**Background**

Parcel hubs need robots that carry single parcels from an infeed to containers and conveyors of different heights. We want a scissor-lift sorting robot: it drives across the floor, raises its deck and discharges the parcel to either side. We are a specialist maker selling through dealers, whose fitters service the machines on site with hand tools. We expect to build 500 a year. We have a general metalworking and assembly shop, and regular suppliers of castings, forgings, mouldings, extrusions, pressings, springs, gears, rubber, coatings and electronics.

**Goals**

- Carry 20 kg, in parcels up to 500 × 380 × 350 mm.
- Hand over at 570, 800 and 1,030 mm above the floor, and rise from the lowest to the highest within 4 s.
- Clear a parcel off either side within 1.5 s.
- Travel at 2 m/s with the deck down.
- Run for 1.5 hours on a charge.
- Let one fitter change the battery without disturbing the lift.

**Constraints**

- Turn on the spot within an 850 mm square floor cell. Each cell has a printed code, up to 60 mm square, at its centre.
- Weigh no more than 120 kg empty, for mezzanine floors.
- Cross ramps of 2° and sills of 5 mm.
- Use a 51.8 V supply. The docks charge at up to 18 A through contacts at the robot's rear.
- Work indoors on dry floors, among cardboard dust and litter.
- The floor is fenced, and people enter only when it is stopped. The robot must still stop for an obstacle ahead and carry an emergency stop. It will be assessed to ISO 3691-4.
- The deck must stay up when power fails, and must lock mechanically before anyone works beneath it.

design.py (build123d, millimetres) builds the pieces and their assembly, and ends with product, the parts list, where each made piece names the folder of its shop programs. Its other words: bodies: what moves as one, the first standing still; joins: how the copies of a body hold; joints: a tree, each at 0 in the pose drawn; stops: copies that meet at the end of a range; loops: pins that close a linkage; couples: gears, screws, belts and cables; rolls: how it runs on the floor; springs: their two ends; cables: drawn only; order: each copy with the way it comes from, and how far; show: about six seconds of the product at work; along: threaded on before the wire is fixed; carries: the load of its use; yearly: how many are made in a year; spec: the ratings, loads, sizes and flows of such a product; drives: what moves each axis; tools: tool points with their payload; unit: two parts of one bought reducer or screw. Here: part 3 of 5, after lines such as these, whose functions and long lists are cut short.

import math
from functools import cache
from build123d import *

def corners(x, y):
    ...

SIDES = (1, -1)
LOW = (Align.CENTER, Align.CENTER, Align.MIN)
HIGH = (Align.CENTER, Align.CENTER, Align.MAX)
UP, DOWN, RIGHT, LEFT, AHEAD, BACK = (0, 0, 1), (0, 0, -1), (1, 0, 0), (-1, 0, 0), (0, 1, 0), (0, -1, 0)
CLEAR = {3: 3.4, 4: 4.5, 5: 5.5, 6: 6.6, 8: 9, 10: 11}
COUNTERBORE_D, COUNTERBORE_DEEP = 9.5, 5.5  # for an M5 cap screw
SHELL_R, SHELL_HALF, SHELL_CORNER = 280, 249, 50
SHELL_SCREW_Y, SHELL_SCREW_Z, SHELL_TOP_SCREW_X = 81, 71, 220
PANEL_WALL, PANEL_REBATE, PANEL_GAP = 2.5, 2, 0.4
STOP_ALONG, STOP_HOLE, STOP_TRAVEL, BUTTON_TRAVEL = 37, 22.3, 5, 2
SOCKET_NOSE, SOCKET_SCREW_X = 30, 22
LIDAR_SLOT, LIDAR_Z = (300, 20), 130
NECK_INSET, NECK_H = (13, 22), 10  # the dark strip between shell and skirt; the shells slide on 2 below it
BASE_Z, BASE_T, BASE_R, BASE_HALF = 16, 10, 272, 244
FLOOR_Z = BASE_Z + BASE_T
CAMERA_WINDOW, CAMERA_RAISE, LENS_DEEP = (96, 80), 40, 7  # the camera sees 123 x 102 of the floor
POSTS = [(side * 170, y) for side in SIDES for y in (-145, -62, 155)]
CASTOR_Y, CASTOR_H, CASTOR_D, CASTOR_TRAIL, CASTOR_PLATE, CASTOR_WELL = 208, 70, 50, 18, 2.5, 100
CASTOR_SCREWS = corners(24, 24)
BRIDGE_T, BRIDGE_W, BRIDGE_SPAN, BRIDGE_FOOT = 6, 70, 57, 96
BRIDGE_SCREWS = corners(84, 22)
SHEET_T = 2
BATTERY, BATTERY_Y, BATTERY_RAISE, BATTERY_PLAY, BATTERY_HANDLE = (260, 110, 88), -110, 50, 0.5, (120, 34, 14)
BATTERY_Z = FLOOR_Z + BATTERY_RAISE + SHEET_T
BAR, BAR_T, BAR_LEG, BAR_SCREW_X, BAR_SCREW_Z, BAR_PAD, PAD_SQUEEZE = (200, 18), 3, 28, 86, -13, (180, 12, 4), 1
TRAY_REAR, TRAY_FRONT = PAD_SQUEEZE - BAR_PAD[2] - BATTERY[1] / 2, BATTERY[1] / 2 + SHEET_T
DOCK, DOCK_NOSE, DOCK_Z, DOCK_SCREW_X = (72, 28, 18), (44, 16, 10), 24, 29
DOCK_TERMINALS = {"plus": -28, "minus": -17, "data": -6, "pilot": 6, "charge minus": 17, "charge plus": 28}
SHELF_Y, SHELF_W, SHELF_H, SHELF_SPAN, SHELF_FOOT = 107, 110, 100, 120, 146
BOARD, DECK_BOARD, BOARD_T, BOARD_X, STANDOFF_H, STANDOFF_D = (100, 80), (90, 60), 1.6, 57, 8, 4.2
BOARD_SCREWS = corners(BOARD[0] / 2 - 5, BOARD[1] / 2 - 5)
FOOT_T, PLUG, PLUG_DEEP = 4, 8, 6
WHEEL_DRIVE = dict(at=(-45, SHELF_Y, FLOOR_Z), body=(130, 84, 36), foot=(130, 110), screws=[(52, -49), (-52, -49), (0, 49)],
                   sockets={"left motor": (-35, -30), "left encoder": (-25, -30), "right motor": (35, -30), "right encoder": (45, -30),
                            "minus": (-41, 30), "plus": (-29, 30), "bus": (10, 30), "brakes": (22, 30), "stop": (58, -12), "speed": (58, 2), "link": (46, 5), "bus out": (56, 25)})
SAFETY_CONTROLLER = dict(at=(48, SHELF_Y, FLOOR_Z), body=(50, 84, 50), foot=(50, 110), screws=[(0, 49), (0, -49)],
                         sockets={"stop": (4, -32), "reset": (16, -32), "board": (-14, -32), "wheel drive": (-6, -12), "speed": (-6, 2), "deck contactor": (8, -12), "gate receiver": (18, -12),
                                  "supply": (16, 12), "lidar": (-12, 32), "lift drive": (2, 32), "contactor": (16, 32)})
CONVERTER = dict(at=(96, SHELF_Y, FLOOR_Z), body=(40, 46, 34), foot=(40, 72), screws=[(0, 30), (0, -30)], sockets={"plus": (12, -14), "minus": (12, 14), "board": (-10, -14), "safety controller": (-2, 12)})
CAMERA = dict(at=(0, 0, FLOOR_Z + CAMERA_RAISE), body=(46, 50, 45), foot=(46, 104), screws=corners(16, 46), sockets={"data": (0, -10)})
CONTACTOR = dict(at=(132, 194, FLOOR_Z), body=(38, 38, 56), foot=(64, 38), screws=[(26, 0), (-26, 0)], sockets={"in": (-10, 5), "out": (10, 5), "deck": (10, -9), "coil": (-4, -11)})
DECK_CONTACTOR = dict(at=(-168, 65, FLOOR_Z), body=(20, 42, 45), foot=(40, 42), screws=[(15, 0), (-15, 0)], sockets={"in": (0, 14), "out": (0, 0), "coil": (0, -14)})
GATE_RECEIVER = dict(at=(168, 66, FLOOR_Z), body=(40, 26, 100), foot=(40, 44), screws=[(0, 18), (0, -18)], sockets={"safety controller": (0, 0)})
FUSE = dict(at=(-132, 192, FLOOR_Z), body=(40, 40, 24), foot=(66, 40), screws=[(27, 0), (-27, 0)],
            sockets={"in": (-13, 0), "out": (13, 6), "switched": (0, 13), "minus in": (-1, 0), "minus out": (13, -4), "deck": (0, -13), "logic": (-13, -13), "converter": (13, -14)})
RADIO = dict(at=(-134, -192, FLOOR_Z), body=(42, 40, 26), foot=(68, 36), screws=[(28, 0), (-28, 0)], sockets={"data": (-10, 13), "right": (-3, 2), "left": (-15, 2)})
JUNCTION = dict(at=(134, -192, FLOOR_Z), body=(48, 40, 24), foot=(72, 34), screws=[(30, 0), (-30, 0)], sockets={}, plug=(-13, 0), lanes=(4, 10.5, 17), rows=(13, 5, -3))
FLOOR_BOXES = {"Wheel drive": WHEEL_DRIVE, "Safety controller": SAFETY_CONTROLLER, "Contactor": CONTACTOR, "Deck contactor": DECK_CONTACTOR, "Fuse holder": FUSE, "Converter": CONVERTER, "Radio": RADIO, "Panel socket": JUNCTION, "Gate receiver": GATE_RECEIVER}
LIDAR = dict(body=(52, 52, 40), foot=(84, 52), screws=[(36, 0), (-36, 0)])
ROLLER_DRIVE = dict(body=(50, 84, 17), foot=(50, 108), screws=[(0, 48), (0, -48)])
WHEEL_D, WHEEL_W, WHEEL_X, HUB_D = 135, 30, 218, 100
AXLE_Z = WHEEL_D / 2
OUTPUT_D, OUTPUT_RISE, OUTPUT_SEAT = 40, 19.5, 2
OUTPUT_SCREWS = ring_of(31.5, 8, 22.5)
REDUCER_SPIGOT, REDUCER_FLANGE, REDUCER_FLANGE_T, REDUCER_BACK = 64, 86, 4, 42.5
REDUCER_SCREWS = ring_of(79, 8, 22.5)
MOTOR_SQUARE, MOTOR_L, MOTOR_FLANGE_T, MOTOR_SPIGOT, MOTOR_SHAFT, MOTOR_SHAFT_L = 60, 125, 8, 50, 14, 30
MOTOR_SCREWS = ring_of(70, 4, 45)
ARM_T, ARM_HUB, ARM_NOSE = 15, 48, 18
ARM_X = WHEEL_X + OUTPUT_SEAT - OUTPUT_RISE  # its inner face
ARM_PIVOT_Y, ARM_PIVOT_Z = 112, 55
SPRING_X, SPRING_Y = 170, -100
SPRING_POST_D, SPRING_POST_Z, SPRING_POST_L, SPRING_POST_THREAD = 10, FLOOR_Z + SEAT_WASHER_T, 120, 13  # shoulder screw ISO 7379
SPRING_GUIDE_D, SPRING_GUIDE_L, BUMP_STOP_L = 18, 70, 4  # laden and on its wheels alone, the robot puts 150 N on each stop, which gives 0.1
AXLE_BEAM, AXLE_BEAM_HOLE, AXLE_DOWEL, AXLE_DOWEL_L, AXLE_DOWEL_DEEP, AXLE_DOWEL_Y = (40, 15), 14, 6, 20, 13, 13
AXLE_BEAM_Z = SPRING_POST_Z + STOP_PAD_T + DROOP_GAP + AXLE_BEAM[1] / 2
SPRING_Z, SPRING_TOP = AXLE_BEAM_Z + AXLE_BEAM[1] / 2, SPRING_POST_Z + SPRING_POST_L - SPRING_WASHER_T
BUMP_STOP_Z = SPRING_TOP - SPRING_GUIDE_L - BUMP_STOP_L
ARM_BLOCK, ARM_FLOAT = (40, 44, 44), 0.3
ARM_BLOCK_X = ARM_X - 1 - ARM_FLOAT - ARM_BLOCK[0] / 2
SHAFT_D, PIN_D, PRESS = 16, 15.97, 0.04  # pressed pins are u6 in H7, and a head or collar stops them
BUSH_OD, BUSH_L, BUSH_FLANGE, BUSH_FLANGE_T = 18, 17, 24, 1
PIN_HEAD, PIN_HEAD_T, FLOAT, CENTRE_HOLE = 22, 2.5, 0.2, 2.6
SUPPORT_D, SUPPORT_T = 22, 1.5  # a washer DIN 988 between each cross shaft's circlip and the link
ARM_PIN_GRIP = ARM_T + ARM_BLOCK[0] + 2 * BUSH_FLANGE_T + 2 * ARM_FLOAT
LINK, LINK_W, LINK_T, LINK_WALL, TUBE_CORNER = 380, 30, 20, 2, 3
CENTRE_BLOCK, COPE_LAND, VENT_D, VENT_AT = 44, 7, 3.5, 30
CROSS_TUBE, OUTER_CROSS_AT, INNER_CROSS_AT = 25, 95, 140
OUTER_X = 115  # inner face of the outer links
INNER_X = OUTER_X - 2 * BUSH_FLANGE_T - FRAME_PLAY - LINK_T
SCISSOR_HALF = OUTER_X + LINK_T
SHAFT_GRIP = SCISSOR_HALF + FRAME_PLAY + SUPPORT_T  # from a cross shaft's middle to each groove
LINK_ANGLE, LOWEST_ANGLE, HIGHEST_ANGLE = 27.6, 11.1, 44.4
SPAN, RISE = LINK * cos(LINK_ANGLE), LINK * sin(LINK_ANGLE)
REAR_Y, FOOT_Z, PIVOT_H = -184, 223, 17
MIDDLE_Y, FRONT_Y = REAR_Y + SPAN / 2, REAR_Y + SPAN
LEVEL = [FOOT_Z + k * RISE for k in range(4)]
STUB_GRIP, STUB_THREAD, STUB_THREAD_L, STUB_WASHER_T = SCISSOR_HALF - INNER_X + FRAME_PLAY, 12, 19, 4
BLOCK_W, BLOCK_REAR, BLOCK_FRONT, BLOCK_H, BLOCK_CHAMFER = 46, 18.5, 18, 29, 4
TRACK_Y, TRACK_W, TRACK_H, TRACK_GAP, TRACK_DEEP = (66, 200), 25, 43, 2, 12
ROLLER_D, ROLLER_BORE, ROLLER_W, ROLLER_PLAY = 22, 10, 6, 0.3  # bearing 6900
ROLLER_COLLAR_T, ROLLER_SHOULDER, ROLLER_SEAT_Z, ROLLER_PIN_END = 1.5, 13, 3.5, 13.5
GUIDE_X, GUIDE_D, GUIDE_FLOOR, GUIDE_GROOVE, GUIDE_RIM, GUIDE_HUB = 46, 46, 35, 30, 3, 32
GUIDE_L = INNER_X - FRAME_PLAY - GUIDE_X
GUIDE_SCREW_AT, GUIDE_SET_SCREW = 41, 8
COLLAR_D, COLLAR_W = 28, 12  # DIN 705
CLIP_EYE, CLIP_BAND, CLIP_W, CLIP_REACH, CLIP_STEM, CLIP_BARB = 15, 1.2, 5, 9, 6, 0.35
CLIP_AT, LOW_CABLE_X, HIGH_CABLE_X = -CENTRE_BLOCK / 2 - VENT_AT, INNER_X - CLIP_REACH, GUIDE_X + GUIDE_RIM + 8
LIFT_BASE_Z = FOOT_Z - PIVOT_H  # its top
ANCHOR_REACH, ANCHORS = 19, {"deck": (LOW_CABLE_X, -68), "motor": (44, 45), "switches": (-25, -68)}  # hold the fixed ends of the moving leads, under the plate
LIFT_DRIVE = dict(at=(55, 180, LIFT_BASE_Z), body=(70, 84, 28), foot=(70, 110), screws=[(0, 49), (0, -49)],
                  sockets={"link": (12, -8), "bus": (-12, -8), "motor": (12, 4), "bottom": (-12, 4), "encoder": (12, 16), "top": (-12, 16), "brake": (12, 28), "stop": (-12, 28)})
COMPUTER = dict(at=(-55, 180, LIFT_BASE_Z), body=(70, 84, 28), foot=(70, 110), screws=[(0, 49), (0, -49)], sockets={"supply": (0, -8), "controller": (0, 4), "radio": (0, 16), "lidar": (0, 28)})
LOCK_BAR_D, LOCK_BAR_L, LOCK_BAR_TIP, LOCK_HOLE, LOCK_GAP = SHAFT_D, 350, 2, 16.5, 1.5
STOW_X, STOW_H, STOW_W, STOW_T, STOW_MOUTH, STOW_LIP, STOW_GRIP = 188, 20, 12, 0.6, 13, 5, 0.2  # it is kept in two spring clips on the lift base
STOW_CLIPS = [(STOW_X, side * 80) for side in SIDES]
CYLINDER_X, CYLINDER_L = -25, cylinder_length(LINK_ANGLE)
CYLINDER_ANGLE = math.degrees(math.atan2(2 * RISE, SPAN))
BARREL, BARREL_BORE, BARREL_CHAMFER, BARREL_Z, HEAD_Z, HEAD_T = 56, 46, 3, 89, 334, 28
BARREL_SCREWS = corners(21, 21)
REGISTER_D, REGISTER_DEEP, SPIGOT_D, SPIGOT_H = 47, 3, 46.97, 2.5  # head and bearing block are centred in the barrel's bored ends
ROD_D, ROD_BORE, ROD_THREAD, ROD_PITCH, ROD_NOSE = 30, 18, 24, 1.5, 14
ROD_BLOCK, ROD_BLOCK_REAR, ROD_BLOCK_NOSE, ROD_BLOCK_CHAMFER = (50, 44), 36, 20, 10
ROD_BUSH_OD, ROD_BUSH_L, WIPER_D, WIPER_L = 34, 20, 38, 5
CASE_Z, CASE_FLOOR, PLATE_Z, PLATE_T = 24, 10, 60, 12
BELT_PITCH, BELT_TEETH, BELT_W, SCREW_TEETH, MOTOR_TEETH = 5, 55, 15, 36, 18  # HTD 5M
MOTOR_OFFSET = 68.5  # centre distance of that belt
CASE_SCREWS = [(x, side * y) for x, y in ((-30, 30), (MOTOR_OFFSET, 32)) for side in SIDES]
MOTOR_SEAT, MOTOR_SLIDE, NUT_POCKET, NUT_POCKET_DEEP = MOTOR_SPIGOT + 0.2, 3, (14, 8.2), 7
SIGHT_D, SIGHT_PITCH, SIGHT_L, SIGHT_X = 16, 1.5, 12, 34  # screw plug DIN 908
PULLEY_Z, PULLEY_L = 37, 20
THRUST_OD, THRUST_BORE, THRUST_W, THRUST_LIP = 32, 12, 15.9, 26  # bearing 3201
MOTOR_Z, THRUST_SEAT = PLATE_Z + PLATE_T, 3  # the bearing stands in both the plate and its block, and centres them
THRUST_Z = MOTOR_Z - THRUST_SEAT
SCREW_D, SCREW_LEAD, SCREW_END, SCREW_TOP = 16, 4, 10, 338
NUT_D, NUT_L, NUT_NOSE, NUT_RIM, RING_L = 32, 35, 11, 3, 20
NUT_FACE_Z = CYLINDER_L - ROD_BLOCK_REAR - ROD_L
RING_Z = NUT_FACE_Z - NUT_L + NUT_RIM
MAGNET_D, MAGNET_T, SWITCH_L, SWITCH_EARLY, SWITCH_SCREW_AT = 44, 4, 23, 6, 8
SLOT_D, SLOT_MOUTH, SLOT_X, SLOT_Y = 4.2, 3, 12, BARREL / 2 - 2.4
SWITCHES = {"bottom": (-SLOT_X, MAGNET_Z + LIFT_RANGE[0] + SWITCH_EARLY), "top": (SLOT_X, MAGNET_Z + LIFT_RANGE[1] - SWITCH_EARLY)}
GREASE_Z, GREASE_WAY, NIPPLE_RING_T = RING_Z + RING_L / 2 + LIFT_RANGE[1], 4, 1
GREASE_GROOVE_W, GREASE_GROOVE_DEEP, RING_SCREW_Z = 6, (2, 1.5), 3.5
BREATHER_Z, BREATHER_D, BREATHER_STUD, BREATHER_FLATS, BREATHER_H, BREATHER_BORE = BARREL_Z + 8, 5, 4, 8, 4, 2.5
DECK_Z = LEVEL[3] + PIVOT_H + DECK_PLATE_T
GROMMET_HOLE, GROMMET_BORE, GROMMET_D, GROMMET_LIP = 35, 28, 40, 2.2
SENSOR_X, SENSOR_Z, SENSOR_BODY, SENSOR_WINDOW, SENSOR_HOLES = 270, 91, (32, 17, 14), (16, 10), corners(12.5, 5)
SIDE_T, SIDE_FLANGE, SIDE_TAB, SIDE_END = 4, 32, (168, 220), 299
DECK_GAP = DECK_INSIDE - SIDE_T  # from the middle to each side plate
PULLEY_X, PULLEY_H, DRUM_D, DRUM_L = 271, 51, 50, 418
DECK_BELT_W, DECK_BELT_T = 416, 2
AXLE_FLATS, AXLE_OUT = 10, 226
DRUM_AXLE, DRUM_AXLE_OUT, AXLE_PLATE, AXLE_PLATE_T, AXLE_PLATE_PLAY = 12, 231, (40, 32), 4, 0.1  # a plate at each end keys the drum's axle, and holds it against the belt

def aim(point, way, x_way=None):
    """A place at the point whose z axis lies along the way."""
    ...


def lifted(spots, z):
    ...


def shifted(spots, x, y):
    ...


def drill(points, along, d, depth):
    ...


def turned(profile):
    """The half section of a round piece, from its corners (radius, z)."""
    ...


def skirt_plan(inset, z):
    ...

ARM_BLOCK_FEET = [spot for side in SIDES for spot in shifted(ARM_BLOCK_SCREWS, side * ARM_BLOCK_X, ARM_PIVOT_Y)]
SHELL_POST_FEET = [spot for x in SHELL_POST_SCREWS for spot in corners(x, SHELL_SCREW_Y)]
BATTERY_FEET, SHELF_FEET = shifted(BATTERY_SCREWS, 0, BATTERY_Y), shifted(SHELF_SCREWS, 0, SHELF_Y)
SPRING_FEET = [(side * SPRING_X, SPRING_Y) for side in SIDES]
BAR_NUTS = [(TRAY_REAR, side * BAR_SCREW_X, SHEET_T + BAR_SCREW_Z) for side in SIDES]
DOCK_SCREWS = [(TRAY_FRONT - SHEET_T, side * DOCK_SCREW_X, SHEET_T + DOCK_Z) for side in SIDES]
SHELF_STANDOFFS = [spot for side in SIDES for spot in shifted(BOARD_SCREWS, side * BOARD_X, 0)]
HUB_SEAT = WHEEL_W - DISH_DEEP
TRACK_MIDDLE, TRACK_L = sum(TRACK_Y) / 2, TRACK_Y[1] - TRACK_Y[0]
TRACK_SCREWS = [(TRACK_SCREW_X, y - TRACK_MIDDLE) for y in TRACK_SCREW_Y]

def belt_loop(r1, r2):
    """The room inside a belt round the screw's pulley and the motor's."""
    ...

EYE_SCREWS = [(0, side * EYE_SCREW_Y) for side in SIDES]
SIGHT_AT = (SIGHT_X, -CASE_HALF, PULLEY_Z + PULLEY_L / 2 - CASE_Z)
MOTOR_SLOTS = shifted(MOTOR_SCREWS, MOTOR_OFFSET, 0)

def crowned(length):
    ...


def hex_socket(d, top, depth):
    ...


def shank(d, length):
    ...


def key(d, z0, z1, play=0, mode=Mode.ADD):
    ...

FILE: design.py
@cache
def make_motor_rotor():
    with BuildPart() as rotor:
        r = MOTOR_SHAFT / 2
        revolve(turned([(0, 38.1 - MOTOR_L), (15, 38.1 - MOTOR_L), (15, -7.1), (r, -7.1), (r, MOTOR_SHAFT_L - 0.5), (r - 0.5, MOTOR_SHAFT_L), (0, MOTOR_SHAFT_L)]), Axis.Z)
        key(MOTOR_SHAFT, 10, MOTOR_SHAFT_L - 2)
    return rotor.part


@cache
def make_reducer_case():
    """Its flange bears on z = 0 from below."""
    with BuildPart() as case:
        with BuildSketch(Plane.XY.offset(-REDUCER_BACK)):
            RectangleRounded(MOTOR_SQUARE, MOTOR_SQUARE, 4)
        extrude(amount=18)
        Cylinder(35, REDUCER_BACK - 18, align=HIGH)
        Cylinder(REDUCER_FLANGE / 2, REDUCER_FLANGE_T, align=HIGH)
        Cylinder(REDUCER_SPIGOT / 2 - 0.02, OUTPUT_RISE - 3, align=LOW)
        drill(lifted(REDUCER_SCREWS, 0), DOWN, CLEAR[4], REDUCER_FLANGE_T)
        drill(lifted(MOTOR_SCREWS, -REDUCER_BACK), UP, 5, 12)
        for d, z0, z1 in ((MOTOR_SPIGOT, -REDUCER_BACK, 3.5 - REDUCER_BACK), (20, -REDUCER_BACK, 0), (24.1, 4.4 - REDUCER_BACK, 0), (48.1, -0.1, 8.1), (OUTPUT_D + 0.1, 0, OUTPUT_RISE)):
            drill([(0, 0, z0)], UP, d, z1 - z0)
    return case.part


@cache
def make_reducer_output():
    with BuildPart() as output:
        Cylinder(24, 8, align=LOW)
        Cylinder(OUTPUT_D / 2 - 0.02, OUTPUT_RISE, align=LOW)
        drill(lifted(OUTPUT_SCREWS, OUTPUT_RISE), DOWN, 5, 9)
    return output.part


@cache
def make_reducer_input():
    with BuildPart() as sun:
        with Locations((0, 0, -0.2)):
            Cylinder(12, REDUCER_BACK - 4.7, align=HIGH)
        drill([(0, 0, -REDUCER_BACK)], UP, MOTOR_SHAFT, MOTOR_SHAFT_L + 1)
        key(MOTOR_SHAFT, -REDUCER_BACK, MOTOR_SHAFT_L - REDUCER_BACK, 0.04, Mode.SUBTRACT)
    return sun.part


@cache
def make_castor_plate():
    with BuildPart() as plate:
        with BuildSketch():
            RectangleRounded(60, 60, 5)
        extrude(amount=-CASTOR_PLATE)
        Cylinder(6, 12.1, align=HIGH)
        with Locations((0, 0, -12.1)):
            Cylinder(9, 2, align=HIGH)
        drill(lifted(CASTOR_SCREWS, 0), DOWN, CLEAR[5], CASTOR_PLATE)
    return plate.part


CASTOR_AXLE = (0, -CASTOR_TRAIL, CASTOR_D / 2 - CASTOR_H)


@cache
def make_castor_fork():
    with BuildPart() as fork:
        with Locations((0, 0, -CASTOR_PLATE - 0.05)):
            Cylinder(22, 15, align=HIGH)
        with BuildSketch(Plane.YZ):
            Polygon((-16, -17), (-CASTOR_TRAIL - 10, CASTOR_AXLE[2] - 9), (10 - CASTOR_TRAIL, CASTOR_AXLE[2] - 9), (14, -17), align=None)
        extrude(amount=5, both=True)
        drill([(0, 0, 0)], DOWN, 12.1, 12.1)
        drill([(0, 0, -12.05)], DOWN, 18.2, 2.2)
        drill([(6, *CASTOR_AXLE[1:])], LEFT, 8.1, 12)
    return fork.part


@cache
def make_castor_wheels():
    half = [(4, 5.1), (CASTOR_D / 2 - 2, 5.1), (CASTOR_D / 2, 7), (CASTOR_D / 2, 16), (CASTOR_D / 2 - 2, 18), (0, 18)]
    with BuildPart() as wheels:
        revolve(turned([*[(r, -z) for r, z in half[::-1]], *half]), Axis.Z)
    return wheels.part


def boxed(unit):
    """A bought box on its foot plate."""
    with BuildPart() as box:
        with BuildSketch():
            RectangleRounded(*unit["foot"], 2)
        extrude(amount=FOOT_T)
        with BuildSketch():
            RectangleRounded(*unit["body"][:2], 3)
        extrude(amount=unit["body"][2])
        drill(lifted(unit["screws"], 0), UP, CLEAR[4], FOOT_T)
        for x, y in unit.get("sockets", {}).values():
            with Locations((x, y, unit["body"][2])):
                Box(PLUG, PLUG, PLUG_DEEP, align=HIGH, mode=Mode.SUBTRACT)
    return box.part


@cache
def make_wheel_drive():
    return boxed(WHEEL_DRIVE)


@cache
def make_lift_drive():
    return boxed(LIFT_DRIVE)


@cache
def make_safety_controller():
    return boxed(SAFETY_CONTROLLER)


@cache
def make_computer():
    return boxed(COMPUTER)


@cache
def make_panel_socket():
    with BuildPart() as box:
        add(boxed(JUNCTION))
        with Locations((*JUNCTION["plug"], JUNCTION["body"][2])):
            Box(16, 32, PLUG_DEEP, align=HIGH, mode=Mode.SUBTRACT)
        drill([(x, y, JUNCTION["body"][2]) for x in JUNCTION["lanes"] for y in JUNCTION["rows"]], DOWN, 6, PLUG_DEEP)
    return box.part


@cache
def make_roller_drive():
    with BuildPart() as drive:
        add(boxed(ROLLER_DRIVE))
        with Locations(*lifted(corners(ROLLER_DRIVE["body"][0] / 2, 20), 10)):  # sockets in its sides
            Box(12, 16, 9, mode=Mode.SUBTRACT)
    return drive.part


@cache
def make_radio():
    return boxed(RADIO)


@cache
def make_neck_seal():
    with BuildPart() as seal:
        extrude(skirt_plan(NECK_INSET[0], 0) - skirt_plan(NECK_INSET[1], 0), amount=NECK_H, dir=UP)
    return seal.part


@cache
def make_contactor():
    return boxed(CONTACTOR)


@cache
def make_deck_contactor():
    return boxed(DECK_CONTACTOR)


@cache
def make_gate_receiver():
    return boxed(GATE_RECEIVER)


@cache
def make_fuse_holder():
    return boxed(FUSE)


@cache
def make_converter():
    return boxed(CONVERTER)


@cache
def make_floor_camera():
    with BuildPart() as camera:
        add(boxed(CAMERA))
        Cone(20, 8, LENS_DEEP, align=LOW, mode=Mode.SUBTRACT)  # the lens looks down through its ring light
    return camera.part


@cache
def make_lidar():
    with BuildPart() as lidar:
        add(boxed(LIDAR))
        Cylinder(22, LIDAR_Z + 14 - CASTOR_H - BRIDGE_T, align=LOW)
        chamfer(lidar.edges().sort_by(Axis.Z)[-1], 4)
    return lidar.part


@cache
def make_battery():
    with BuildPart() as pack:
        Box(*BATTERY, align=LOW)
        fillet(pack.edges(), 5)
        with BuildSketch(Plane.XZ.offset(-BATTERY[1] / 2)):  # its plug, for power, charge and data
            with Locations((0, DOCK_Z)):
                RectangleRounded(DOCK_NOSE[0] + 0.6, DOCK_NOSE[1] + 0.6, 3.3)
        extrude(amount=DOCK_NOSE[2], mode=Mode.SUBTRACT)
        with BuildSketch(Plane.XY.offset(0.6 * BATTERY[2])):
            with Locations((0, -BATTERY[1] / 2)):
                RectangleRounded(BATTERY_HANDLE[0], 2 * BATTERY_HANDLE[1], 14)
                RectangleRounded(BATTERY_HANDLE[0] - 18, 2 * BATTERY_HANDLE[1] - 18, 5, mode=Mode.SUBTRACT)
        extrude(amount=BATTERY_HANDLE[2])
    return pack.part


@cache
def make_battery_socket():
    """Its face z = 0 lies against the tray's lip, and its terminals look along y."""
    with BuildPart() as block:
        with BuildSketch():
            RectangleRounded(*DOCK[:2], 3)
        extrude(amount=-DOCK[2])
        with BuildSketch():
            RectangleRounded(*DOCK_NOSE[:2], 3)
        extrude(amount=DOCK_NOSE[2])
        chamfer(block.edges().group_by(Axis.Z)[-1], 2)
        drill([(side * DOCK_SCREW_X, 0, 0) for side in SIDES], DOWN, 3, 9)
        drill([(x, DOCK[1] / 2, -DOCK[2] / 2) for x in DOCK_TERMINALS.values()], BACK, PLUG, PLUG_DEEP)
    return block.part


@cache
def make_battery_pad():
    with BuildPart() as pad:
        Box(*BAR_PAD, align=HIGH)
    return pad.part

@cache
def make_aerial():
    with BuildPart() as aerial:
        revolve(turned([*shank(6, 7), (3, 0), (8, 0), (8, 12), (5, 16), (4, 110), (0, 112)]), Axis.Z)
    return aerial.part


@cache
def make_limit_switch():
    """Lies along its slot's axis, and senses at z = 0."""
    with BuildPart() as switch:
        Cylinder(SLOT_D / 2, SWITCH_L)
        chamfer(switch.edges().filter_by(GeomType.CIRCLE), 0.4)
        drill([(0, SLOT_D, SWITCH_SCREW_AT)], BACK, 2.5, 2 * SLOT_D)
    return switch.part


@cache
def make_shaft_collar():
    with BuildPart() as collar:
        Cylinder(COLLAR_D / 2, COLLAR_W, align=LOW)
        chamfer(collar.edges().filter_by(GeomType.CIRCLE), 0.5)
        Hole(SHAFT_D / 2 + 0.02)
        drill([(0, 0, COLLAR_W / 2)], RIGHT, 6, COLLAR_D)
    return collar.part


def clip_eye(reach):
    with Locations(aim((0, 0, reach), AHEAD)):
        Cylinder(CLIP_EYE / 2 + CLIP_BAND, CLIP_W)
        Cylinder(CLIP_EYE / 2, CLIP_W, mode=Mode.SUBTRACT)


@cache
def cable_clip(reach):
    """Its foot bears on z = 0, and the cables run along y."""
    with BuildPart() as clip:
        barb = [(0, -CLIP_STEM), (1.1, -CLIP_STEM), (VENT_D / 2 + CLIP_BARB, -LINK_WALL - 0.1), (VENT_D / 2 - 0.1, -LINK_WALL - 0.1), (VENT_D / 2 - 0.1, 0)]
        revolve(turned([*barb, (4, 0), (4, 1), (2, 1), (2, reach), (0, reach)]), Axis.Z)
        Box(1.2, 2 * VENT_D, CLIP_STEM, align=HIGH, mode=Mode.SUBTRACT)
        clip_eye(reach)
    return clip.part


@cache
def make_cable_anchor():
    """Its foot bears on z = 0, and the cables run along y."""
    with BuildPart() as anchor:
        revolve(turned([*shank(4, CLIP_STEM), (2, 0), (5, 0), (5, 3), (2.4, 8), (2.4, ANCHOR_REACH), (0, ANCHOR_REACH)]), Axis.Z)
        clip_eye(ANCHOR_REACH)
    return anchor.part


@cache
def make_bar_clip():
    """Its foot bears on z = 0, and the bar snaps in from above and lies along y."""
    r, foot = LOCK_BAR_D / 2 - STOW_GRIP, (Align.CENTER, Align.MIN)
    throat = STOW_H + math.sqrt(r ** 2 - STOW_MOUTH ** 2 / 4)
    with BuildPart() as clip:
        with BuildSketch(Plane.XZ):
            for wall, mode in ((STOW_T, Mode.ADD), (0, Mode.SUBTRACT)):
                with Locations((0, STOW_T - wall)):
                    Rectangle(STOW_MOUTH + 2 * wall, STOW_H, align=foot, mode=mode)
                with Locations((0, STOW_H)):
                    Circle(r + wall, mode=mode)
                with Locations((0, throat)):
                    Trapezoid(STOW_MOUTH + 2 * wall, STOW_LIP, 115, align=foot, mode=mode)
        extrude(amount=STOW_W / 2, both=True)
        drill([(0, 0, 0)], UP, CLEAR[4], STOW_T)
    return clip.part


@cache
def make_grommet():
    """The sheet's underside is z = 0."""
    bore, hole, r, top = GROMMET_BORE / 2, GROMMET_HOLE / 2, GROMMET_D / 2, SHEET_T + GROMMET_LIP
    with BuildPart() as grommet:
        revolve(turned([(bore, -GROMMET_LIP), (r, -GROMMET_LIP), (r, 0), (hole, 0), (hole, SHEET_T), (r, SHEET_T), (r, top), (bore, top)]), Axis.Z)
        fillet([edge for level in (0, -1) for edge in grommet.edges().group_by(Axis.Z)[level].filter_by(GeomType.CIRCLE)], 0.9)
    return grommet.part


@cache
def make_spring_post():
    """Its shoulder seats on z = 0."""
    with BuildPart() as screw:
        r, top = SPRING_POST_D / 2, SPRING_POST_L + 7
        revolve(turned([*shank(8, SPRING_POST_THREAD), (4, 0), (r, 0), (r, SPRING_POST_L), (8, SPRING_POST_L), (8, top), (0, top)]), Axis.Z)
        hex_socket(5, top, 4)
    return screw.part


@cache
def make_stop_body():
    with BuildPart() as body:
        Cylinder(14.5, 6, align=LOW)
        Cylinder(11, 14, align=HIGH)
        with Locations((0, 0, -14)):
            Box(15, 15, 26, align=HIGH)
        drill([(0, 0, 6)], DOWN, 18.1, 2 + STOP_TRAVEL)
    return body.part


@cache
def make_stop_head():
    with BuildPart() as head:
        with Locations((0, 0, 11)):
            Cylinder(17, 13, align=LOW)
        fillet(head.edges().sort_by(Axis.Z)[-1], 6)
        with Locations((0, 0, 4)):
            Cylinder(9, 7, align=LOW)
    return head.part


@cache
def make_button_body():
    with BuildPart() as body:
        Cylinder(11, 2, align=LOW)
        chamfer(body.edges().sort_by(Axis.Z)[-1], 0.8)
        Cylinder(9.5, 16, align=HIGH)
        Cylinder(8.5, 34, align=HIGH)
        drill([(0, 0, 2)], DOWN, 15.1, 2 + BUTTON_TRAVEL)
    return body.part


@cache
def make_button_cap():
    with BuildPart() as cap:
        Cylinder(7.5, 2.3, align=LOW)
    return cap.part


CONTACTS = [(0, 0), *[(x, y) for x, y in corners(8, 9)]]


@cache
def make_charging_block():
    """Its face z = 0 lies against the back of the panel."""
    with BuildPart() as block:
        with BuildSketch():
            RectangleRounded(2 * SOCKET_SCREW_X + 10, SOCKET_NOSE + 8, 3)
        extrude(amount=-14)
        with BuildSketch():
            RectangleRounded(SOCKET_NOSE, SOCKET_NOSE, 3)
        extrude(amount=PANEL_WALL + 2)
        drill([(side * SOCKET_SCREW_X, 0, 0) for side in SIDES], DOWN, 3, 9)
        drill(lifted(CONTACTS, PANEL_WALL + 2), DOWN, 5, 8)
    return block.part


@cache
def make_charging_pin():
    with BuildPart() as pin:
        revolve(turned([(0, -8), (2.5, -8), (2.5, 1), (1.5, 2), (0, 2)]), Axis.Z)
    return pin.part


@cache
def make_ball_screw():
    """Along the cylinder's axis, from its lower pin."""
    end, journal, r, shoulder = SCREW_END / 2, THRUST_BORE / 2, SCREW_D / 2, THRUST_Z + THRUST_W
    with BuildPart() as screw:
        revolve(turned([(0, PULLEY_Z), (end, PULLEY_Z), (end, PULLEY_Z + PULLEY_L), (journal, PULLEY_Z + PULLEY_L), (journal, shoulder), (r, shoulder), (r, SCREW_TOP - 1), (r - 1, SCREW_TOP), (0, SCREW_TOP)]), Axis.Z)
        key(SCREW_END, PULLEY_Z + 2, PULLEY_Z + PULLEY_L - 3)
    return screw.part


@cache
def make_ball_nut():
    """The rod seats on z = 0."""
    bore, r = SCREW_D / 2 + 0.05, NUT_D / 2
    with BuildPart() as nut:
        revolve(turned([(bore, -NUT_L), (r + 2, -NUT_L), (r + 2, NUT_RIM - NUT_L), (r, NUT_RIM - NUT_L), (r, -0.5), (r - 0.5, 0), (ROD_THREAD / 2, 0), (ROD_THREAD / 2, NUT_NOSE), (bore, NUT_NOSE)]), Axis.Z)
        drill([(0, 0, RING_Z + RING_L / 2 - NUT_FACE_Z)], LEFT, GREASE_WAY, NUT_D)
    return nut.part


def pitch_radius(teeth):
    return teeth * BELT_PITCH / (2 * math.pi)


BELT_LAND, BELT_BACK, GROOVE_DEEP = 0.57, 1.2, 2.2
PULLEY_SCREW_L = {SCREW_TEETH: 10, MOTOR_TEETH: 4}


def pulley(teeth, bore):
    tips = pitch_radius(teeth) - BELT_LAND - 0.03
    with BuildPart() as wheel:
        with BuildSketch():
            Circle(tips)
            with PolarLocations(tips, teeth):
                SlotOverall(2 * GROOVE_DEEP, 3.3, mode=Mode.SUBTRACT)
        extrude(amount=PULLEY_L)
        if teeth == MOTOR_TEETH:
            with Locations((0, 0, 0), (0, 0, PULLEY_L - 1.5)):
                Cylinder(tips + 2.5, 1.5, align=LOW)
        Hole(bore / 2)
        key(bore, 0, PULLEY_L, 0.04, Mode.SUBTRACT)
        drill([(0, 0, PULLEY_L / 2)], LEFT, 4, 2 * tips)
    return wheel.part


@cache
def make_screw_pulley():
    return pulley(SCREW_TEETH, SCREW_END)


@cache
def make_motor_pulley():
    return pulley(MOTOR_TEETH, MOTOR_SHAFT)


@cache
def make_toothed_belt():
    """Drawn to the roots of its teeth"""
    radii = pitch_radius(SCREW_TEETH), pitch_radius(MOTOR_TEETH)
    with BuildPart() as belt:
        extrude(belt_loop(*[r + BELT_BACK for r in radii]), amount=BELT_W / 2, both=True)
        extrude(belt_loop(*[r - BELT_LAND for r in radii]), amount=BELT_W / 2, both=True, mode=Mode.SUBTRACT)
    return belt.part


@cache
def make_deck_belt():
    with BuildPart() as belt:
        with BuildSketch(Plane.XZ):
            SlotCenterToCenter(2 * PULLEY_X, DRUM_D + 2 * DECK_BELT_T)
            SlotCenterToCenter(2 * PULLEY_X, DRUM_D, mode=Mode.SUBTRACT)
        extrude(amount=DECK_BELT_W / 2, both=True)
    return belt.part


@cache
def make_roller_shell():
    with BuildPart() as shell:
        revolve(crowned(DRUM_L), Axis.Z)
        Cylinder(20.1, 240.2, mode=Mode.SUBTRACT)
        Hole(7.05)
    return shell.part


@cache
def make_roller_axle():
    """With the motor and gear that it carries inside the shell."""
    with BuildPart() as axle:
        Cylinder(DRUM_AXLE / 2, 2 * DRUM_AXLE_OUT)
        Box(20, AXLE_FLATS, 2 * DRUM_AXLE_OUT, mode=Mode.INTERSECT)
        Cylinder(7, 2 * DECK_GAP)
        Cylinder(20, 240)
    return axle.part


@cache
def make_parcel_sensor():
    """Its face z = 0 lies on the side plate, and its lens looks through it."""
    with BuildPart() as sensor:
        Box(*SENSOR_BODY, align=LOW)
        with BuildSketch():
            RectangleRounded(SENSOR_WINDOW[0] - 0.6, SENSOR_WINDOW[1] - 0.6, 1.2)
        extrude(amount=0.2 - SIDE_T)
        drill(lifted(SENSOR_HOLES, 0), UP, 3, 7)
    return sensor.part


@cache
def make_led_tape():
    with BuildPart() as tape:
        Box(130, 8, 2, align=LOW)
    return tape.part


# ---------------------------------------------------------------- assembly: where each copy goes, on which body, and when

AT, BODIES, JOINS, FASTENERS = {}, {"chassis": []}, [], {}
STANDARDS = {"Cap screw": "ISO4762", "Button screw": "ISO7380", "Sunk screw": "ISO10642", "Set screw": "ISO4026"}
TURN = Rot(0, 0, 180)
# Screws that go into metal, and the push rod's two threads, take threadlocker


def put(piece, body, *places):
    """Adds copies of a piece to a body, and gives their names."""
    first = len(AT.setdefault(piece, []))
    AT[piece] += places
    names = [f"{piece}-{first + k + 1}" for k in range(len(places))]
    BODIES.setdefault(body, []).extend(names)
    return names


def join(how, names, *others):
    JOINS.extend([name, other, how] for name in names for other in others)
    return names


def way_of(place, way=UP):
    return [round(v, 4) for v in (place * Pos(*way)).position - place.position]


def point_of(place, point=(0, 0, 0)):
    return [round(v, 2) for v in (place * Pos(*point)).position]


def step(names, way=None, travel=60):
    return [{"put": names, "from": list(way), "travel": travel} if way else {"put": names}]


def group(name, steps):
    return [{"group": name, "steps": steps}]


def along_axis(piece, body, places, travel, sign=1, how=None, host=None):
    """Steps for like parts that each come in along their own axis."""
    ways = {}
    for place in places:
        names = put(piece, body, place)
        if how:
            join(how, names, host)
        ways.setdefault(tuple(way_of(place, (0, 0, sign))), []).extend(names)
    return [one for way, names in ways.items() for one in step(names, way, travel)]


def screws(kind, d, length, body, frame, points, way=UP, travel=0):
    """Steps for screws whose heads bear at the points of that frame and look along the way."""
    piece = f"{kind} M{d}x{length}"
    FASTENERS[piece] = {"bought": f"{STANDARDS[kind]} M{d}x{length}", "finish": "stainless steel" if kind == "Button screw" else "blackened steel" if d == 10 else "zinc steel"}
    return along_axis(piece, body, [frame * aim(point, way) for point in points], travel or length + 2)


def bushes(body, host, places):
    return along_axis("Pivot bush", body, places, BUSH_L + 1, how="press", host=host)


def clips(body, places, piece="Circlip 16"):
    return [{"put": put(piece, body, *places), "in_place": "opened"}]


WORLD, ON_FLOOR, UNDER_FLOOR = Pos(), Pos(0, 0, FLOOR_Z), Pos(0, 0, BASE_Z)
CASTORS, WHEELS = {"front": 1, "rear": -1}, {"right": 1, "left": -1}


def castor_steps(name, side):
    seat = Pos(0, side * CASTOR_Y, FLOOR_Z)
    top = seat * Pos(0, 0, CASTOR_H - FLOOR_Z)
    unit = put("Castor plate", "chassis", top) + put("Castor fork", f"{name} fork", top) + put("Castor wheels", f"{name} castor", top * aim(CASTOR_AXLE, RIGHT))
    built = step(put("Castor bridge", "chassis", seat)) + step(unit, DOWN) + screws("Button screw", 5, 8, "chassis", top, lifted(CASTOR_SCREWS, -CASTOR_PLATE), DOWN, CASTOR_H + 10)
    return group(f"{name} castor", built) + step([f"@{name} castor"], UP, 90) + screws("Cap screw", 6, 12, "chassis", seat, lifted(BRIDGE_SCREWS, BRIDGE_T))


def drive_unit(name, side):
    """One arm with its reducer, motor, wheel and block."""
    wheel, rotor, out = f"{name} wheel", f"{name} rotor", (side, 0, 0)
    reducer = aim((side * ARM_X, 0, AXLE_Z), out, (0, -side, 0))
    motor, hub = reducer * Pos(0, 0, -REDUCER_BACK), reducer * Pos(0, 0, OUTPUT_RISE - OUTPUT_SEAT)
    pivot = aim((side * (ARM_X + ARM_T), ARM_PIVOT_Y, ARM_PIVOT_Z), (-side, 0, 0))
    plate = put("Drive arm", "axle", aim((side * (ARM_X + ARM_T / 2) - ARM_T / 2, 0, AXLE_Z), RIGHT))
    block = put("Arm block", "chassis", Pos(side * ARM_BLOCK_X, ARM_PIVOT_Y, FLOOR_Z))
    gear = put("Reducer case", "axle", reducer) + put("Reducer output", wheel, reducer) + put("Reducer input", rotor, reducer)
    disc = put("Wheel hub", wheel, hub)
    return group(f"{name} drive", step(plate) + step(join("press", put("Arm pin", "axle", pivot), *plate), out)
                 + step(gear, (-side, 0, 0), 30) + screws("Cap screw", 4, 16, "axle", reducer, lifted(REDUCER_SCREWS, -REDUCER_FLANGE_T), DOWN)
                 + step(put("Motor case", "axle", motor) + put("Motor rotor", rotor, motor), (-side, 0, 0), 40) + screws("Cap screw", 5, 16, "axle", motor, lifted(MOTOR_SCREWS, -MOTOR_FLANGE_T), DOWN)
                 + group(wheel, step(disc) + step(join("overmould", put("Tyre", wheel, hub), *disc), out, WHEEL_W + 2)) + step(["@" + wheel], out, 20)
                 + screws("Cap screw", 5, 25, wheel, hub, lifted(OUTPUT_SCREWS, HUB_SEAT - COUNTERBORE_DEEP))
                 + group(f"{name} arm block", step(block) + bushes("chassis", *block, [aim((side * ARM_BLOCK_X + end * ARM_BLOCK[0] / 2, ARM_PIVOT_Y, ARM_PIVOT_Z), (end, 0, 0)) for end in SIDES]))
                 + step([f"@{name} arm block"], (-side, 0, 0)) + clips("axle", [pivot * Pos(0, 0, ARM_PIN_GRIP + 0.05)]))


def axle_steps():
    beam = put("Axle beam", "axle", Pos(0, SPRING_Y, AXLE_BEAM_Z))
    built, posts = step(beam), [Pos(x, y) for x, y in SPRING_FEET]
    for name, side in WHEELS.items():
        end = aim((side * ARM_X, SPRING_Y, AXLE_BEAM_Z), (side, 0, 0))
        built += along_axis("Dowel 6", "axle", [end * Pos(way * AXLE_DOWEL_Y, 0) for way in SIDES], AXLE_DOWEL_L, 1, "press", *beam)
        built += drive_unit(name, side) + step([f"@{name} drive"], (side, 0, 0), 200) + screws("Cap screw", 8, 30, "axle", end, [(0, 0, ARM_T)])
    steps = step(put("Seat washer", "chassis", *[post * ON_FLOOR for post in posts]), UP) + step(put("Stop pad", "chassis", *[post * Pos(0, 0, SPRING_POST_Z) for post in posts]), UP)
    steps += group("axle", built) + step(["@axle"], UP, 140) + screws("Sunk screw", 6, 20, "chassis", UNDER_FLOOR, lifted(ARM_BLOCK_FEET, 0), DOWN)
    steps += step(put("Arm spring", "axle", *[post * Pos(0, 0, SPRING_Z) for post in posts]), UP)
    for name, post in zip(WHEELS, posts):
        bolt = put("Spring post", "chassis", post * Pos(0, 0, SPRING_POST_Z))
        built = step(bolt) + step(put("Spring washer", "chassis", post * Pos(0, 0, SPRING_TOP)), DOWN, 140) + step(put("Spring guide", "chassis", post * Pos(0, 0, SPRING_TOP - SPRING_GUIDE_L)), DOWN, 140)
        built += step(join("press", put("Bump stop", "chassis", post * Pos(0, 0, BUMP_STOP_Z)), *bolt), DOWN, 80)
        steps += group(f"{name} spring post", built) + step([f"@{name} spring post"], UP, 140)
    return steps


def board_steps(piece, body, frame, spots):
    """A board on the standoffs of a sheet whose far face is that frame."""
    seat = frame * Pos(0, 0, STANDOFF_H)
    return step(put(piece, body, seat), way_of(frame), 30) + screws("Button screw", 3, 6, body, seat, lifted(spots, BOARD_T))


def box_steps(boxes, length):
    feet = [spot for box in boxes.values() for spot in lifted(shifted(box["screws"], *box["at"][:2]), box["at"][2] + FOOT_T)]
    return step([put(piece, "chassis", Pos(box["at"]))[0] for piece, box in boxes.items()], UP, 100) + screws("Cap screw", 4, length, "chassis", WORLD, feet)


BATTERY_TRAY = Pos(0, BATTERY_Y, FLOOR_Z + BATTERY_RAISE) * Rot(0, 0, 90)
BATTERY_SOCKET = aim((0, BATTERY_Y + TRAY_FRONT, BATTERY_Z + DOCK_Z), BACK)


def battery_bay_steps():
    tray = put("Battery tray", "chassis", BATTERY_TRAY)
    built = step(tray) + along_axis("Clinch nut M5", "chassis", [BATTERY_TRAY * aim((x + SHEET_T, y, z), RIGHT) for x, y, z in BAR_NUTS], 10, 1, "press", *tray)
    built += step(put("Battery socket", "chassis", BATTERY_SOCKET), AHEAD, 20) + screws("Sunk screw", 3, 10, "chassis", BATTERY_TRAY, DOCK_SCREWS, LEFT)
    steps = along_axis("Pillar M5", "chassis", [Pos(x, y, FLOOR_Z) for x, y in BATTERY_FEET], 60) + group("battery tray", built) + step(["@battery tray"], UP, 120)
    steps += step(put("Battery strap", "chassis", Pos(0, BATTERY_Y, BATTERY_Z)), UP, 120)
    return steps + screws("Cap screw", 5, 12, "chassis", WORLD, lifted(BATTERY_FEET, BATTERY_Z + SHEET_T))


def chassis_steps():
    steps = step(put("Base plate", "chassis", UNDER_FLOOR))
    for name, side in CASTORS.items():
        steps += castor_steps(name, side)
    steps += axle_steps() + along_axis("Pillar M4", "chassis", [Pos(x, y, FLOOR_Z) for x, y in CAMERA["screws"]], 60)
    steps += box_steps({"Floor camera": CAMERA, **FLOOR_BOXES}, 12)  # their leads are plugged in before the shelf covers them
    shelf = Pos(0, SHELF_Y, FLOOR_Z)
    sheet = put("Board shelf", "chassis", shelf)
    built = step(sheet) + along_axis("Standoff", "chassis", [shelf * Pos(x, y, SHELF_H) for x, y in SHELF_STANDOFFS], 12, -1, "press", *sheet)
    for piece, side in (("Controller board", -1), ("Safety board", 1)):
        built += board_steps(piece, "chassis", shelf * Pos(side * BOARD_X, 0, SHELF_H), BOARD_SCREWS)
    steps += group("boards", built) + step(["@boards"], UP, 120) + screws("Cap screw", 5, 10, "chassis", ON_FLOOR, lifted(SHELF_FEET, SHEET_T))
    lidar = Pos(0, CASTOR_Y, CASTOR_H + BRIDGE_T)
    steps += battery_bay_steps() + step(put("LiDAR", "chassis", lidar), UP) + screws("Cap screw", 4, 10, "chassis", lidar, lifted(LIDAR["screws"], FOOT_T))
    steps += step(put("Post", "chassis", *[Pos(x, y, FLOOR_Z) for x, y in POSTS]), UP, 150) + screws("Sunk screw", 8, 25, "chassis", UNDER_FLOOR, lifted(POSTS, 0), DOWN)
    steps += step(put("Shell post", "chassis", *[aim((0, end * SHELL_SCREW_Y, FLOOR_Z), (0, -side, 0), (side, 0, 0)) for side in SIDES for end in SIDES]), UP, 150)
    return steps + screws("Sunk screw", 4, 20, "chassis", UNDER_FLOOR, lifted(SHELL_POST_FEET, 0), DOWN)


def battery_steps():
    """With only the rear shell off; no lead crosses its way."""
    place = aim((0, BATTERY_Y + TRAY_REAR, BATTERY_Z), BACK)
    bar = put("Battery bar", "chassis", place)
    built = step(bar) + step(join("glue", put("Battery pad", "chassis", place * Pos(0, 1 + BAR[1] / 2)), *bar), AHEAD, 10)
    steps = step(put("Battery", "chassis", Pos(0, BATTERY_Y, BATTERY_Z)), BACK, SHELL_R) + group("battery bar", built) + step(["@battery bar"], BACK, 120)
    return steps + screws("Cap screw", 5, 10, "chassis", place, [(side * BAR_SCREW_X, BAR_SCREW_Z, BAR_T) for side in SIDES])


def link_place(kind, stage):
    """The middle of a scissor frame: y runs forward along its links. Inner links rise toward the front, outer ones fall."""
    return Pos(0, MIDDLE_Y, LEVEL[stage] - RISE / 2) * Rot(LINK_ANGLE if kind == "inner" else -LINK_ANGLE, 0, 0)


# Which ends of each frame have a cross tube; the cylinder passes where there is none
CROSS_ENDS = {1: (1,), 2: (-1,), 3: (-1, 1)}
ROLLERS, LONG_CLIP = {}, []


def frame_steps(kind, stage):
    """One welded frame with its bushes, and with rollers where its front ends run in tracks."""
    body, frame, outer = f"{kind} {stage}", link_place(kind, stage), kind == "outer"
    middle, flange = (OUTER_X if outer else INNER_X) + LINK_T / 2, -1 if outer else 1
    rolls, carries = body in ("outer 1", "inner 3"), body == "outer 3"
    crosses = {end: put(f"{kind.title()} cross tube", body, frame * Pos(0, end * (OUTER_CROSS_AT if outer else INNER_CROSS_AT), 0) * Rot(0 if carries else 180, 0, 0)) for end in CROSS_ENDS[stage]}
    links, fitted = [], []
    for side in SIDES:
        centre = put("Centre block", body, frame * aim((side * middle, 0, 0), RIGHT))
        welded, eyes = step(centre), {0: centre}
        for end in SIDES:
            tube = put("Link tube", body, frame * aim((side * middle, end * CENTRE_BLOCK / 2, 0), (-side, 0, 0), (0, end, 0)))
            eyes[end] = put("Link boss", body, frame * aim((side * middle, end * LINK / 2, 0), RIGHT))
            join("weld", tube, *centre, *eyes[end], *crosses.get(end, ()))
            if (side, end) == (1, -1) and body in ("inner 1", "outer 1", "inner 2"):
                clip = along_axis("Long cable clip" if outer else "Cable clip", body, [frame * aim((middle - LINK_T / 2, CLIP_AT, 0), LEFT, UP)], 30, 1, "snap", *tube)
                (LONG_CLIP if outer else fitted).extend(clip)
            welded += step(tube, way_of(frame, (0, end, 0)), 20) + step(eyes[end], way_of(frame, (0, end, 0)), 20)
        links.append(group(f"{body} link {side}", welded))
        for end, eye in eyes.items():
            if not (rolls and end > 0):
                fitted += bushes(body, *eye, [frame * aim((side * (middle + flange * LINK_T / 2), end * LINK / 2, 0), (side * flange, 0, 0))])
                continue
            face = frame * aim((side * (middle + LINK_T / 2), LINK / 2, 0), (side, 0, 0))
            roller, seat = f"{body} roller {'right' if side > 0 else 'left'}", face * Pos(0, 0, ROLLER_SEAT_Z)
            ROLLERS[roller] = (body, point_of(seat))
            fitted += along_axis("Roller pin", body, [face], 25, 1, "press", *eye)
            fitted += step(put("Roller inner", body, seat) + put("Roller outer", roller, seat), (side, 0, 0), 15) + clips(body, [seat * Pos(0, 0, ROLLER_W + 0.05)], "Circlip 10")
    for end, cross in crosses.items() if carries else ():
        fitted += along_axis("Cable clip", body, [frame * Pos(HIGH_CABLE_X, end * OUTER_CROSS_AT, CROSS_TUBE / 2)], 8, 1, "snap", *cross)
    steps = links[0] + links[1] + step([f"@{body} link 1"]) + step([name for names in crosses.values() for name in names], LEFT, 20) + step([f"@{body} link -1"], LEFT, 20)
    return group(body, steps + fitted)


def clevis_pin_steps(body, x, z, side):
    head = aim((x + side * BLOCK_W / 2, REAR_Y, z), (-side, 0, 0))
    return step(put("Clevis pin", body, head), (side, 0, 0), BLOCK_W + 5) + clips(body, [head * Pos(0, 0, BLOCK_W + FLOAT + 0.05)])


def stub_pin_steps(stage):
    body, steps = f"outer {stage}", []
    for side in SIDES:
        head = aim((side * SCISSOR_HALF, MIDDLE_Y, LEVEL[stage] - RISE / 2), (-side, 0, 0))
        steps += along_axis("Stub pin", body, [head], STUB_GRIP + STUB_THREAD_L + 2, -1)
        steps += along_axis("Washer M12", body, [head * Pos(0, 0, STUB_GRIP)], 21) + along_axis("Lock nut M12", body, [head * Pos(0, 0, STUB_GRIP + STUB_WASHER_T)], 18)
    return steps


def shaft_steps(body, y, z, guide=0, rod=False):
    """A cross shaft, with a cable guide (1: its hub toward the link, -1: its groove) and with the collars that locate the rod block if it has them."""
    spool = aim((GUIDE_X + GUIDE_L * (guide < 0), y, z), (guide or 1, 0, 0), UP)
    collars = [aim((CYLINDER_X + side * (ROD_BLOCK[0] / 2 + BUSH_FLANGE_T + FLOAT), y, z), (side, 0, 0), AHEAD) for side in SIDES if rod]
    steps = step(put("Shaft collar", body, *collars), AHEAD, 60) if rod else []
    if guide:
        steps += step(put("Cable guide", body, spool), BACK if y < FRONT_Y else AHEAD, 60)
    steps += step(put("Cross shaft", body, aim((0, y, z), RIGHT)), RIGHT, 2 * SHAFT_GRIP + 10)
    if guide:
        steps += screws("Set screw", 4, GUIDE_SET_SCREW, body, spool, [(SHAFT_D / 2 + GUIDE_SET_SCREW, 0, GUIDE_SCREW_AT)], RIGHT)
    steps += along_axis("Collar screw", body, [collar * aim((COLLAR_D / 2, 0, COLLAR_W / 2), RIGHT) for collar in collars], 8)
    grooves = [aim((side * SHAFT_GRIP, y, z), (side, 0, 0)) for side in SIDES]
    steps += along_axis("Support washer", body, [groove * Pos(0, 0, -SUPPORT_T) for groove in grooves], 10)
    return steps + clips(body, [groove * Pos(0, 0, 0.05) for groove in grooves])


CYLINDER = Pos(CYLINDER_X, REAR_Y, FOOT_Z) * Rot(CYLINDER_ANGLE - 90, 0, 0)
LIFT_MOTOR = CYLINDER * Pos(MOTOR_OFFSET, 0, MOTOR_Z) * Rot(180, 0, 0)


def cylinder_steps():
    at = lambda z, x=0: CYLINDER * Pos(x, 0, z)
    out, back, flipped = way_of(CYLINDER), way_of(CYLINDER, DOWN), Rot(180, 0, 0)
    thrust = put("Thrust bearing inner", "lift screw", at(THRUST_Z)) + put("Thrust bearing outer", "cylinder", at(THRUST_Z))
    block, nut, head = put("Bearing block", "cylinder", at(MOTOR_Z)), put("Ball nut", "rod", at(NUT_FACE_Z)), put("Cylinder head", "cylinder", at(HEAD_Z))
    ring, barrel = put("Guide ring", "rod", at(RING_Z)), put("Barrel", "cylinder", at(BARREL_Z))
    switches = put("Limit switch", "cylinder", *[CYLINDER * Pos(x, SLOT_Y, z) for x, z in SWITCHES.values()])
    nipple = CYLINDER * aim((-BARREL / 2, 0, GREASE_Z), LEFT)
    switch_screws = [(x, SLOT_Y - math.sqrt(SLOT_D ** 2 / 4 - 1) + 4, z + SWITCH_SCREW_AT) for x, z in SWITCHES.values()]
    steps = (step(block) + step(thrust, back, 20) + step(join("glue", put("Buffer", "cylinder", at(BARREL_Z + SPIGOT_H)), *block), out, 10) + step(put("Ball screw", "lift screw", CYLINDER) + nut, out, 70)
             + step(put("Screw lock nut", "lift screw", at(THRUST_Z) * flipped), back, 40)
             + step(join("press", ring, *nut), out, 180) + screws("Set screw", 3, 6, "rod", at(RING_Z), [(NUT_D / 2 + 6, 0, RING_SCREW_Z)], RIGHT)
             + step(join("glue", put("Magnet ring", "rod", at(RING_Z + RING_L)), *nut), out, 160) + step(put("Push rod", "rod", at(NUT_FACE_Z)), out, 130)
             + step(barrel, out, 400) + step(switches, out, HEAD_Z - BARREL_Z) + screws("Set screw", 2.5, 4, "cylinder", CYLINDER, switch_screws, AHEAD)
             + along_axis("Nipple ring", "cylinder", [nipple], 10) + along_axis("Grease nipple", "cylinder", [nipple * Pos(0, 0, NIPPLE_RING_T)], 10)
             + along_axis("Breather", "cylinder", [CYLINDER * aim((-BARREL / 2, 0, BREATHER_Z), LEFT)], 10)
             + step(put("Motor plate", "cylinder", at(PLATE_Z)), back, 40)
             + screws("Cap screw", 5, 35, "cylinder", CYLINDER, lifted(BARREL_SCREWS, PLATE_Z + COUNTERBORE_DEEP), DOWN)
             + group("head", step(head) + step(join("press", put("Rod bush", "cylinder", at(HEAD_Z - SPIGOT_H)), *head), back, 25)
                     + step(join("press", put("Rod wiper", "cylinder", at(HEAD_Z + HEAD_T - WIPER_L)), *head), out, 10)) + step(["@head"], out, 140)
             + screws("Cap screw", 5, 35, "cylinder", CYLINDER, lifted(BARREL_SCREWS, HEAD_Z + HEAD_T - COUNTERBORE_DEEP))
             + step(put("Motor case", "cylinder", LIFT_MOTOR) + put("Motor rotor", "lift rotor", LIFT_MOTOR * Rot(0, 0, -90)), out, 35)
             + along_axis("Nut M5", "cylinder", [CYLINDER * Pos(x, y, PLATE_Z + NUT_POCKET_DEEP) * flipped for x, y in MOTOR_SLOTS], 10)
             + screws("Cap screw", 5, 18, "cylinder", LIFT_MOTOR, lifted(MOTOR_SCREWS, -MOTOR_FLANGE_T), DOWN))
    for piece, body, x, teeth, bore in (("Screw pulley", "lift screw", 0, SCREW_TEETH, SCREW_END), ("Motor pulley", "lift rotor", MOTOR_OFFSET, MOTOR_TEETH, MOTOR_SHAFT)):
        place, length = at(PULLEY_Z, x) * Rot(0, 0, 90 if x else 0), PULLEY_SCREW_L[teeth]
        steps += step(put(piece, body, place), back, 25) + screws("Set screw", 4, length, body, place, [(-bore / 2 - length, 0, PULLEY_L / 2)], LEFT)
    steps += [{"put": put("Toothed belt", "cylinder", at(PULLEY_Z + PULLEY_L / 2)), "in_place": "wound"}]
    eye = put("Cylinder eye", "cylinder", CYLINDER * aim((-LINK_T / 2, 0, 0), RIGHT))
    case = (step(put("Belt case", "cylinder", at(CASE_Z))) + step(eye, back, 20) + screws("Cap screw", 5, 12, "cylinder", CYLINDER, lifted(EYE_SCREWS, CASE_Z + CASE_FLOOR - COUNTERBORE_DEEP))
            + bushes("cylinder", *eye, [CYLINDER * aim((LINK_T / 2, 0, 0), RIGHT)]))
    steps += group("belt case", case) + step(["@belt case"], back, 30) + screws("Cap screw", 5, 45, "cylinder", CYLINDER, lifted(CASE_SCREWS, CASE_Z), DOWN)
    steps += along_axis("Sight plug", "cylinder", [at(CASE_Z) * aim(SIGHT_AT, BACK)], SIGHT_L + 2)
    tip = put("Rod block", "rod", at(CYLINDER_L))
    return group("cylinder", steps + step(tip, out, 20) + bushes("rod", *tip, [at(CYLINDER_L) * aim((side * ROD_BLOCK[0] / 2, 0, 0), (side, 0, 0)) for side in SIDES]))

def track_steps(piece, body, x, z, way):
    steps = []
    for side in SIDES:
        place = aim((side * x, TRACK_MIDDLE, z), way, (side, 0, 0))
        steps += step(put(piece, body, place), (side, 0, 0), 30) + screws("Cap screw", 5, 45, body, place, lifted(TRACK_SCREWS, TRACK_H - COUNTERBORE_DEEP))
    return steps


DECK, ON_LIFT_BASE = Pos(0, 0, DECK_Z), Pos(0, 0, LIFT_BASE_Z)


def lock_bar_steps():
    """A collar is the bar's head and grip."""
    place = aim((STOW_X, 0, LIFT_BASE_Z + STOW_H), AHEAD)
    head = place * Pos(0, 0, LOCK_BAR_L / 2 - LOCK_BAR_TIP - COLLAR_W) * TURN
    holders = put("Bar clip", "chassis", *[Pos(x, y, LIFT_BASE_Z) for x, y in STOW_CLIPS])
    built = step(join("clamp", put("Lock bar", "chassis", place), *holders)) + step(put("Shaft collar", "chassis", head), AHEAD, 20)
    built += along_axis("Collar screw", "chassis", [head * aim((COLLAR_D / 2, 0, COLLAR_W / 2), RIGHT)], 8)
    return step(holders, UP, 20) + screws("Button screw", 4, 8, "chassis", ON_LIFT_BASE, lifted(STOW_CLIPS, STOW_T), travel=40) + group("lock bar", built) + step(["@lock bar"], UP, 30)
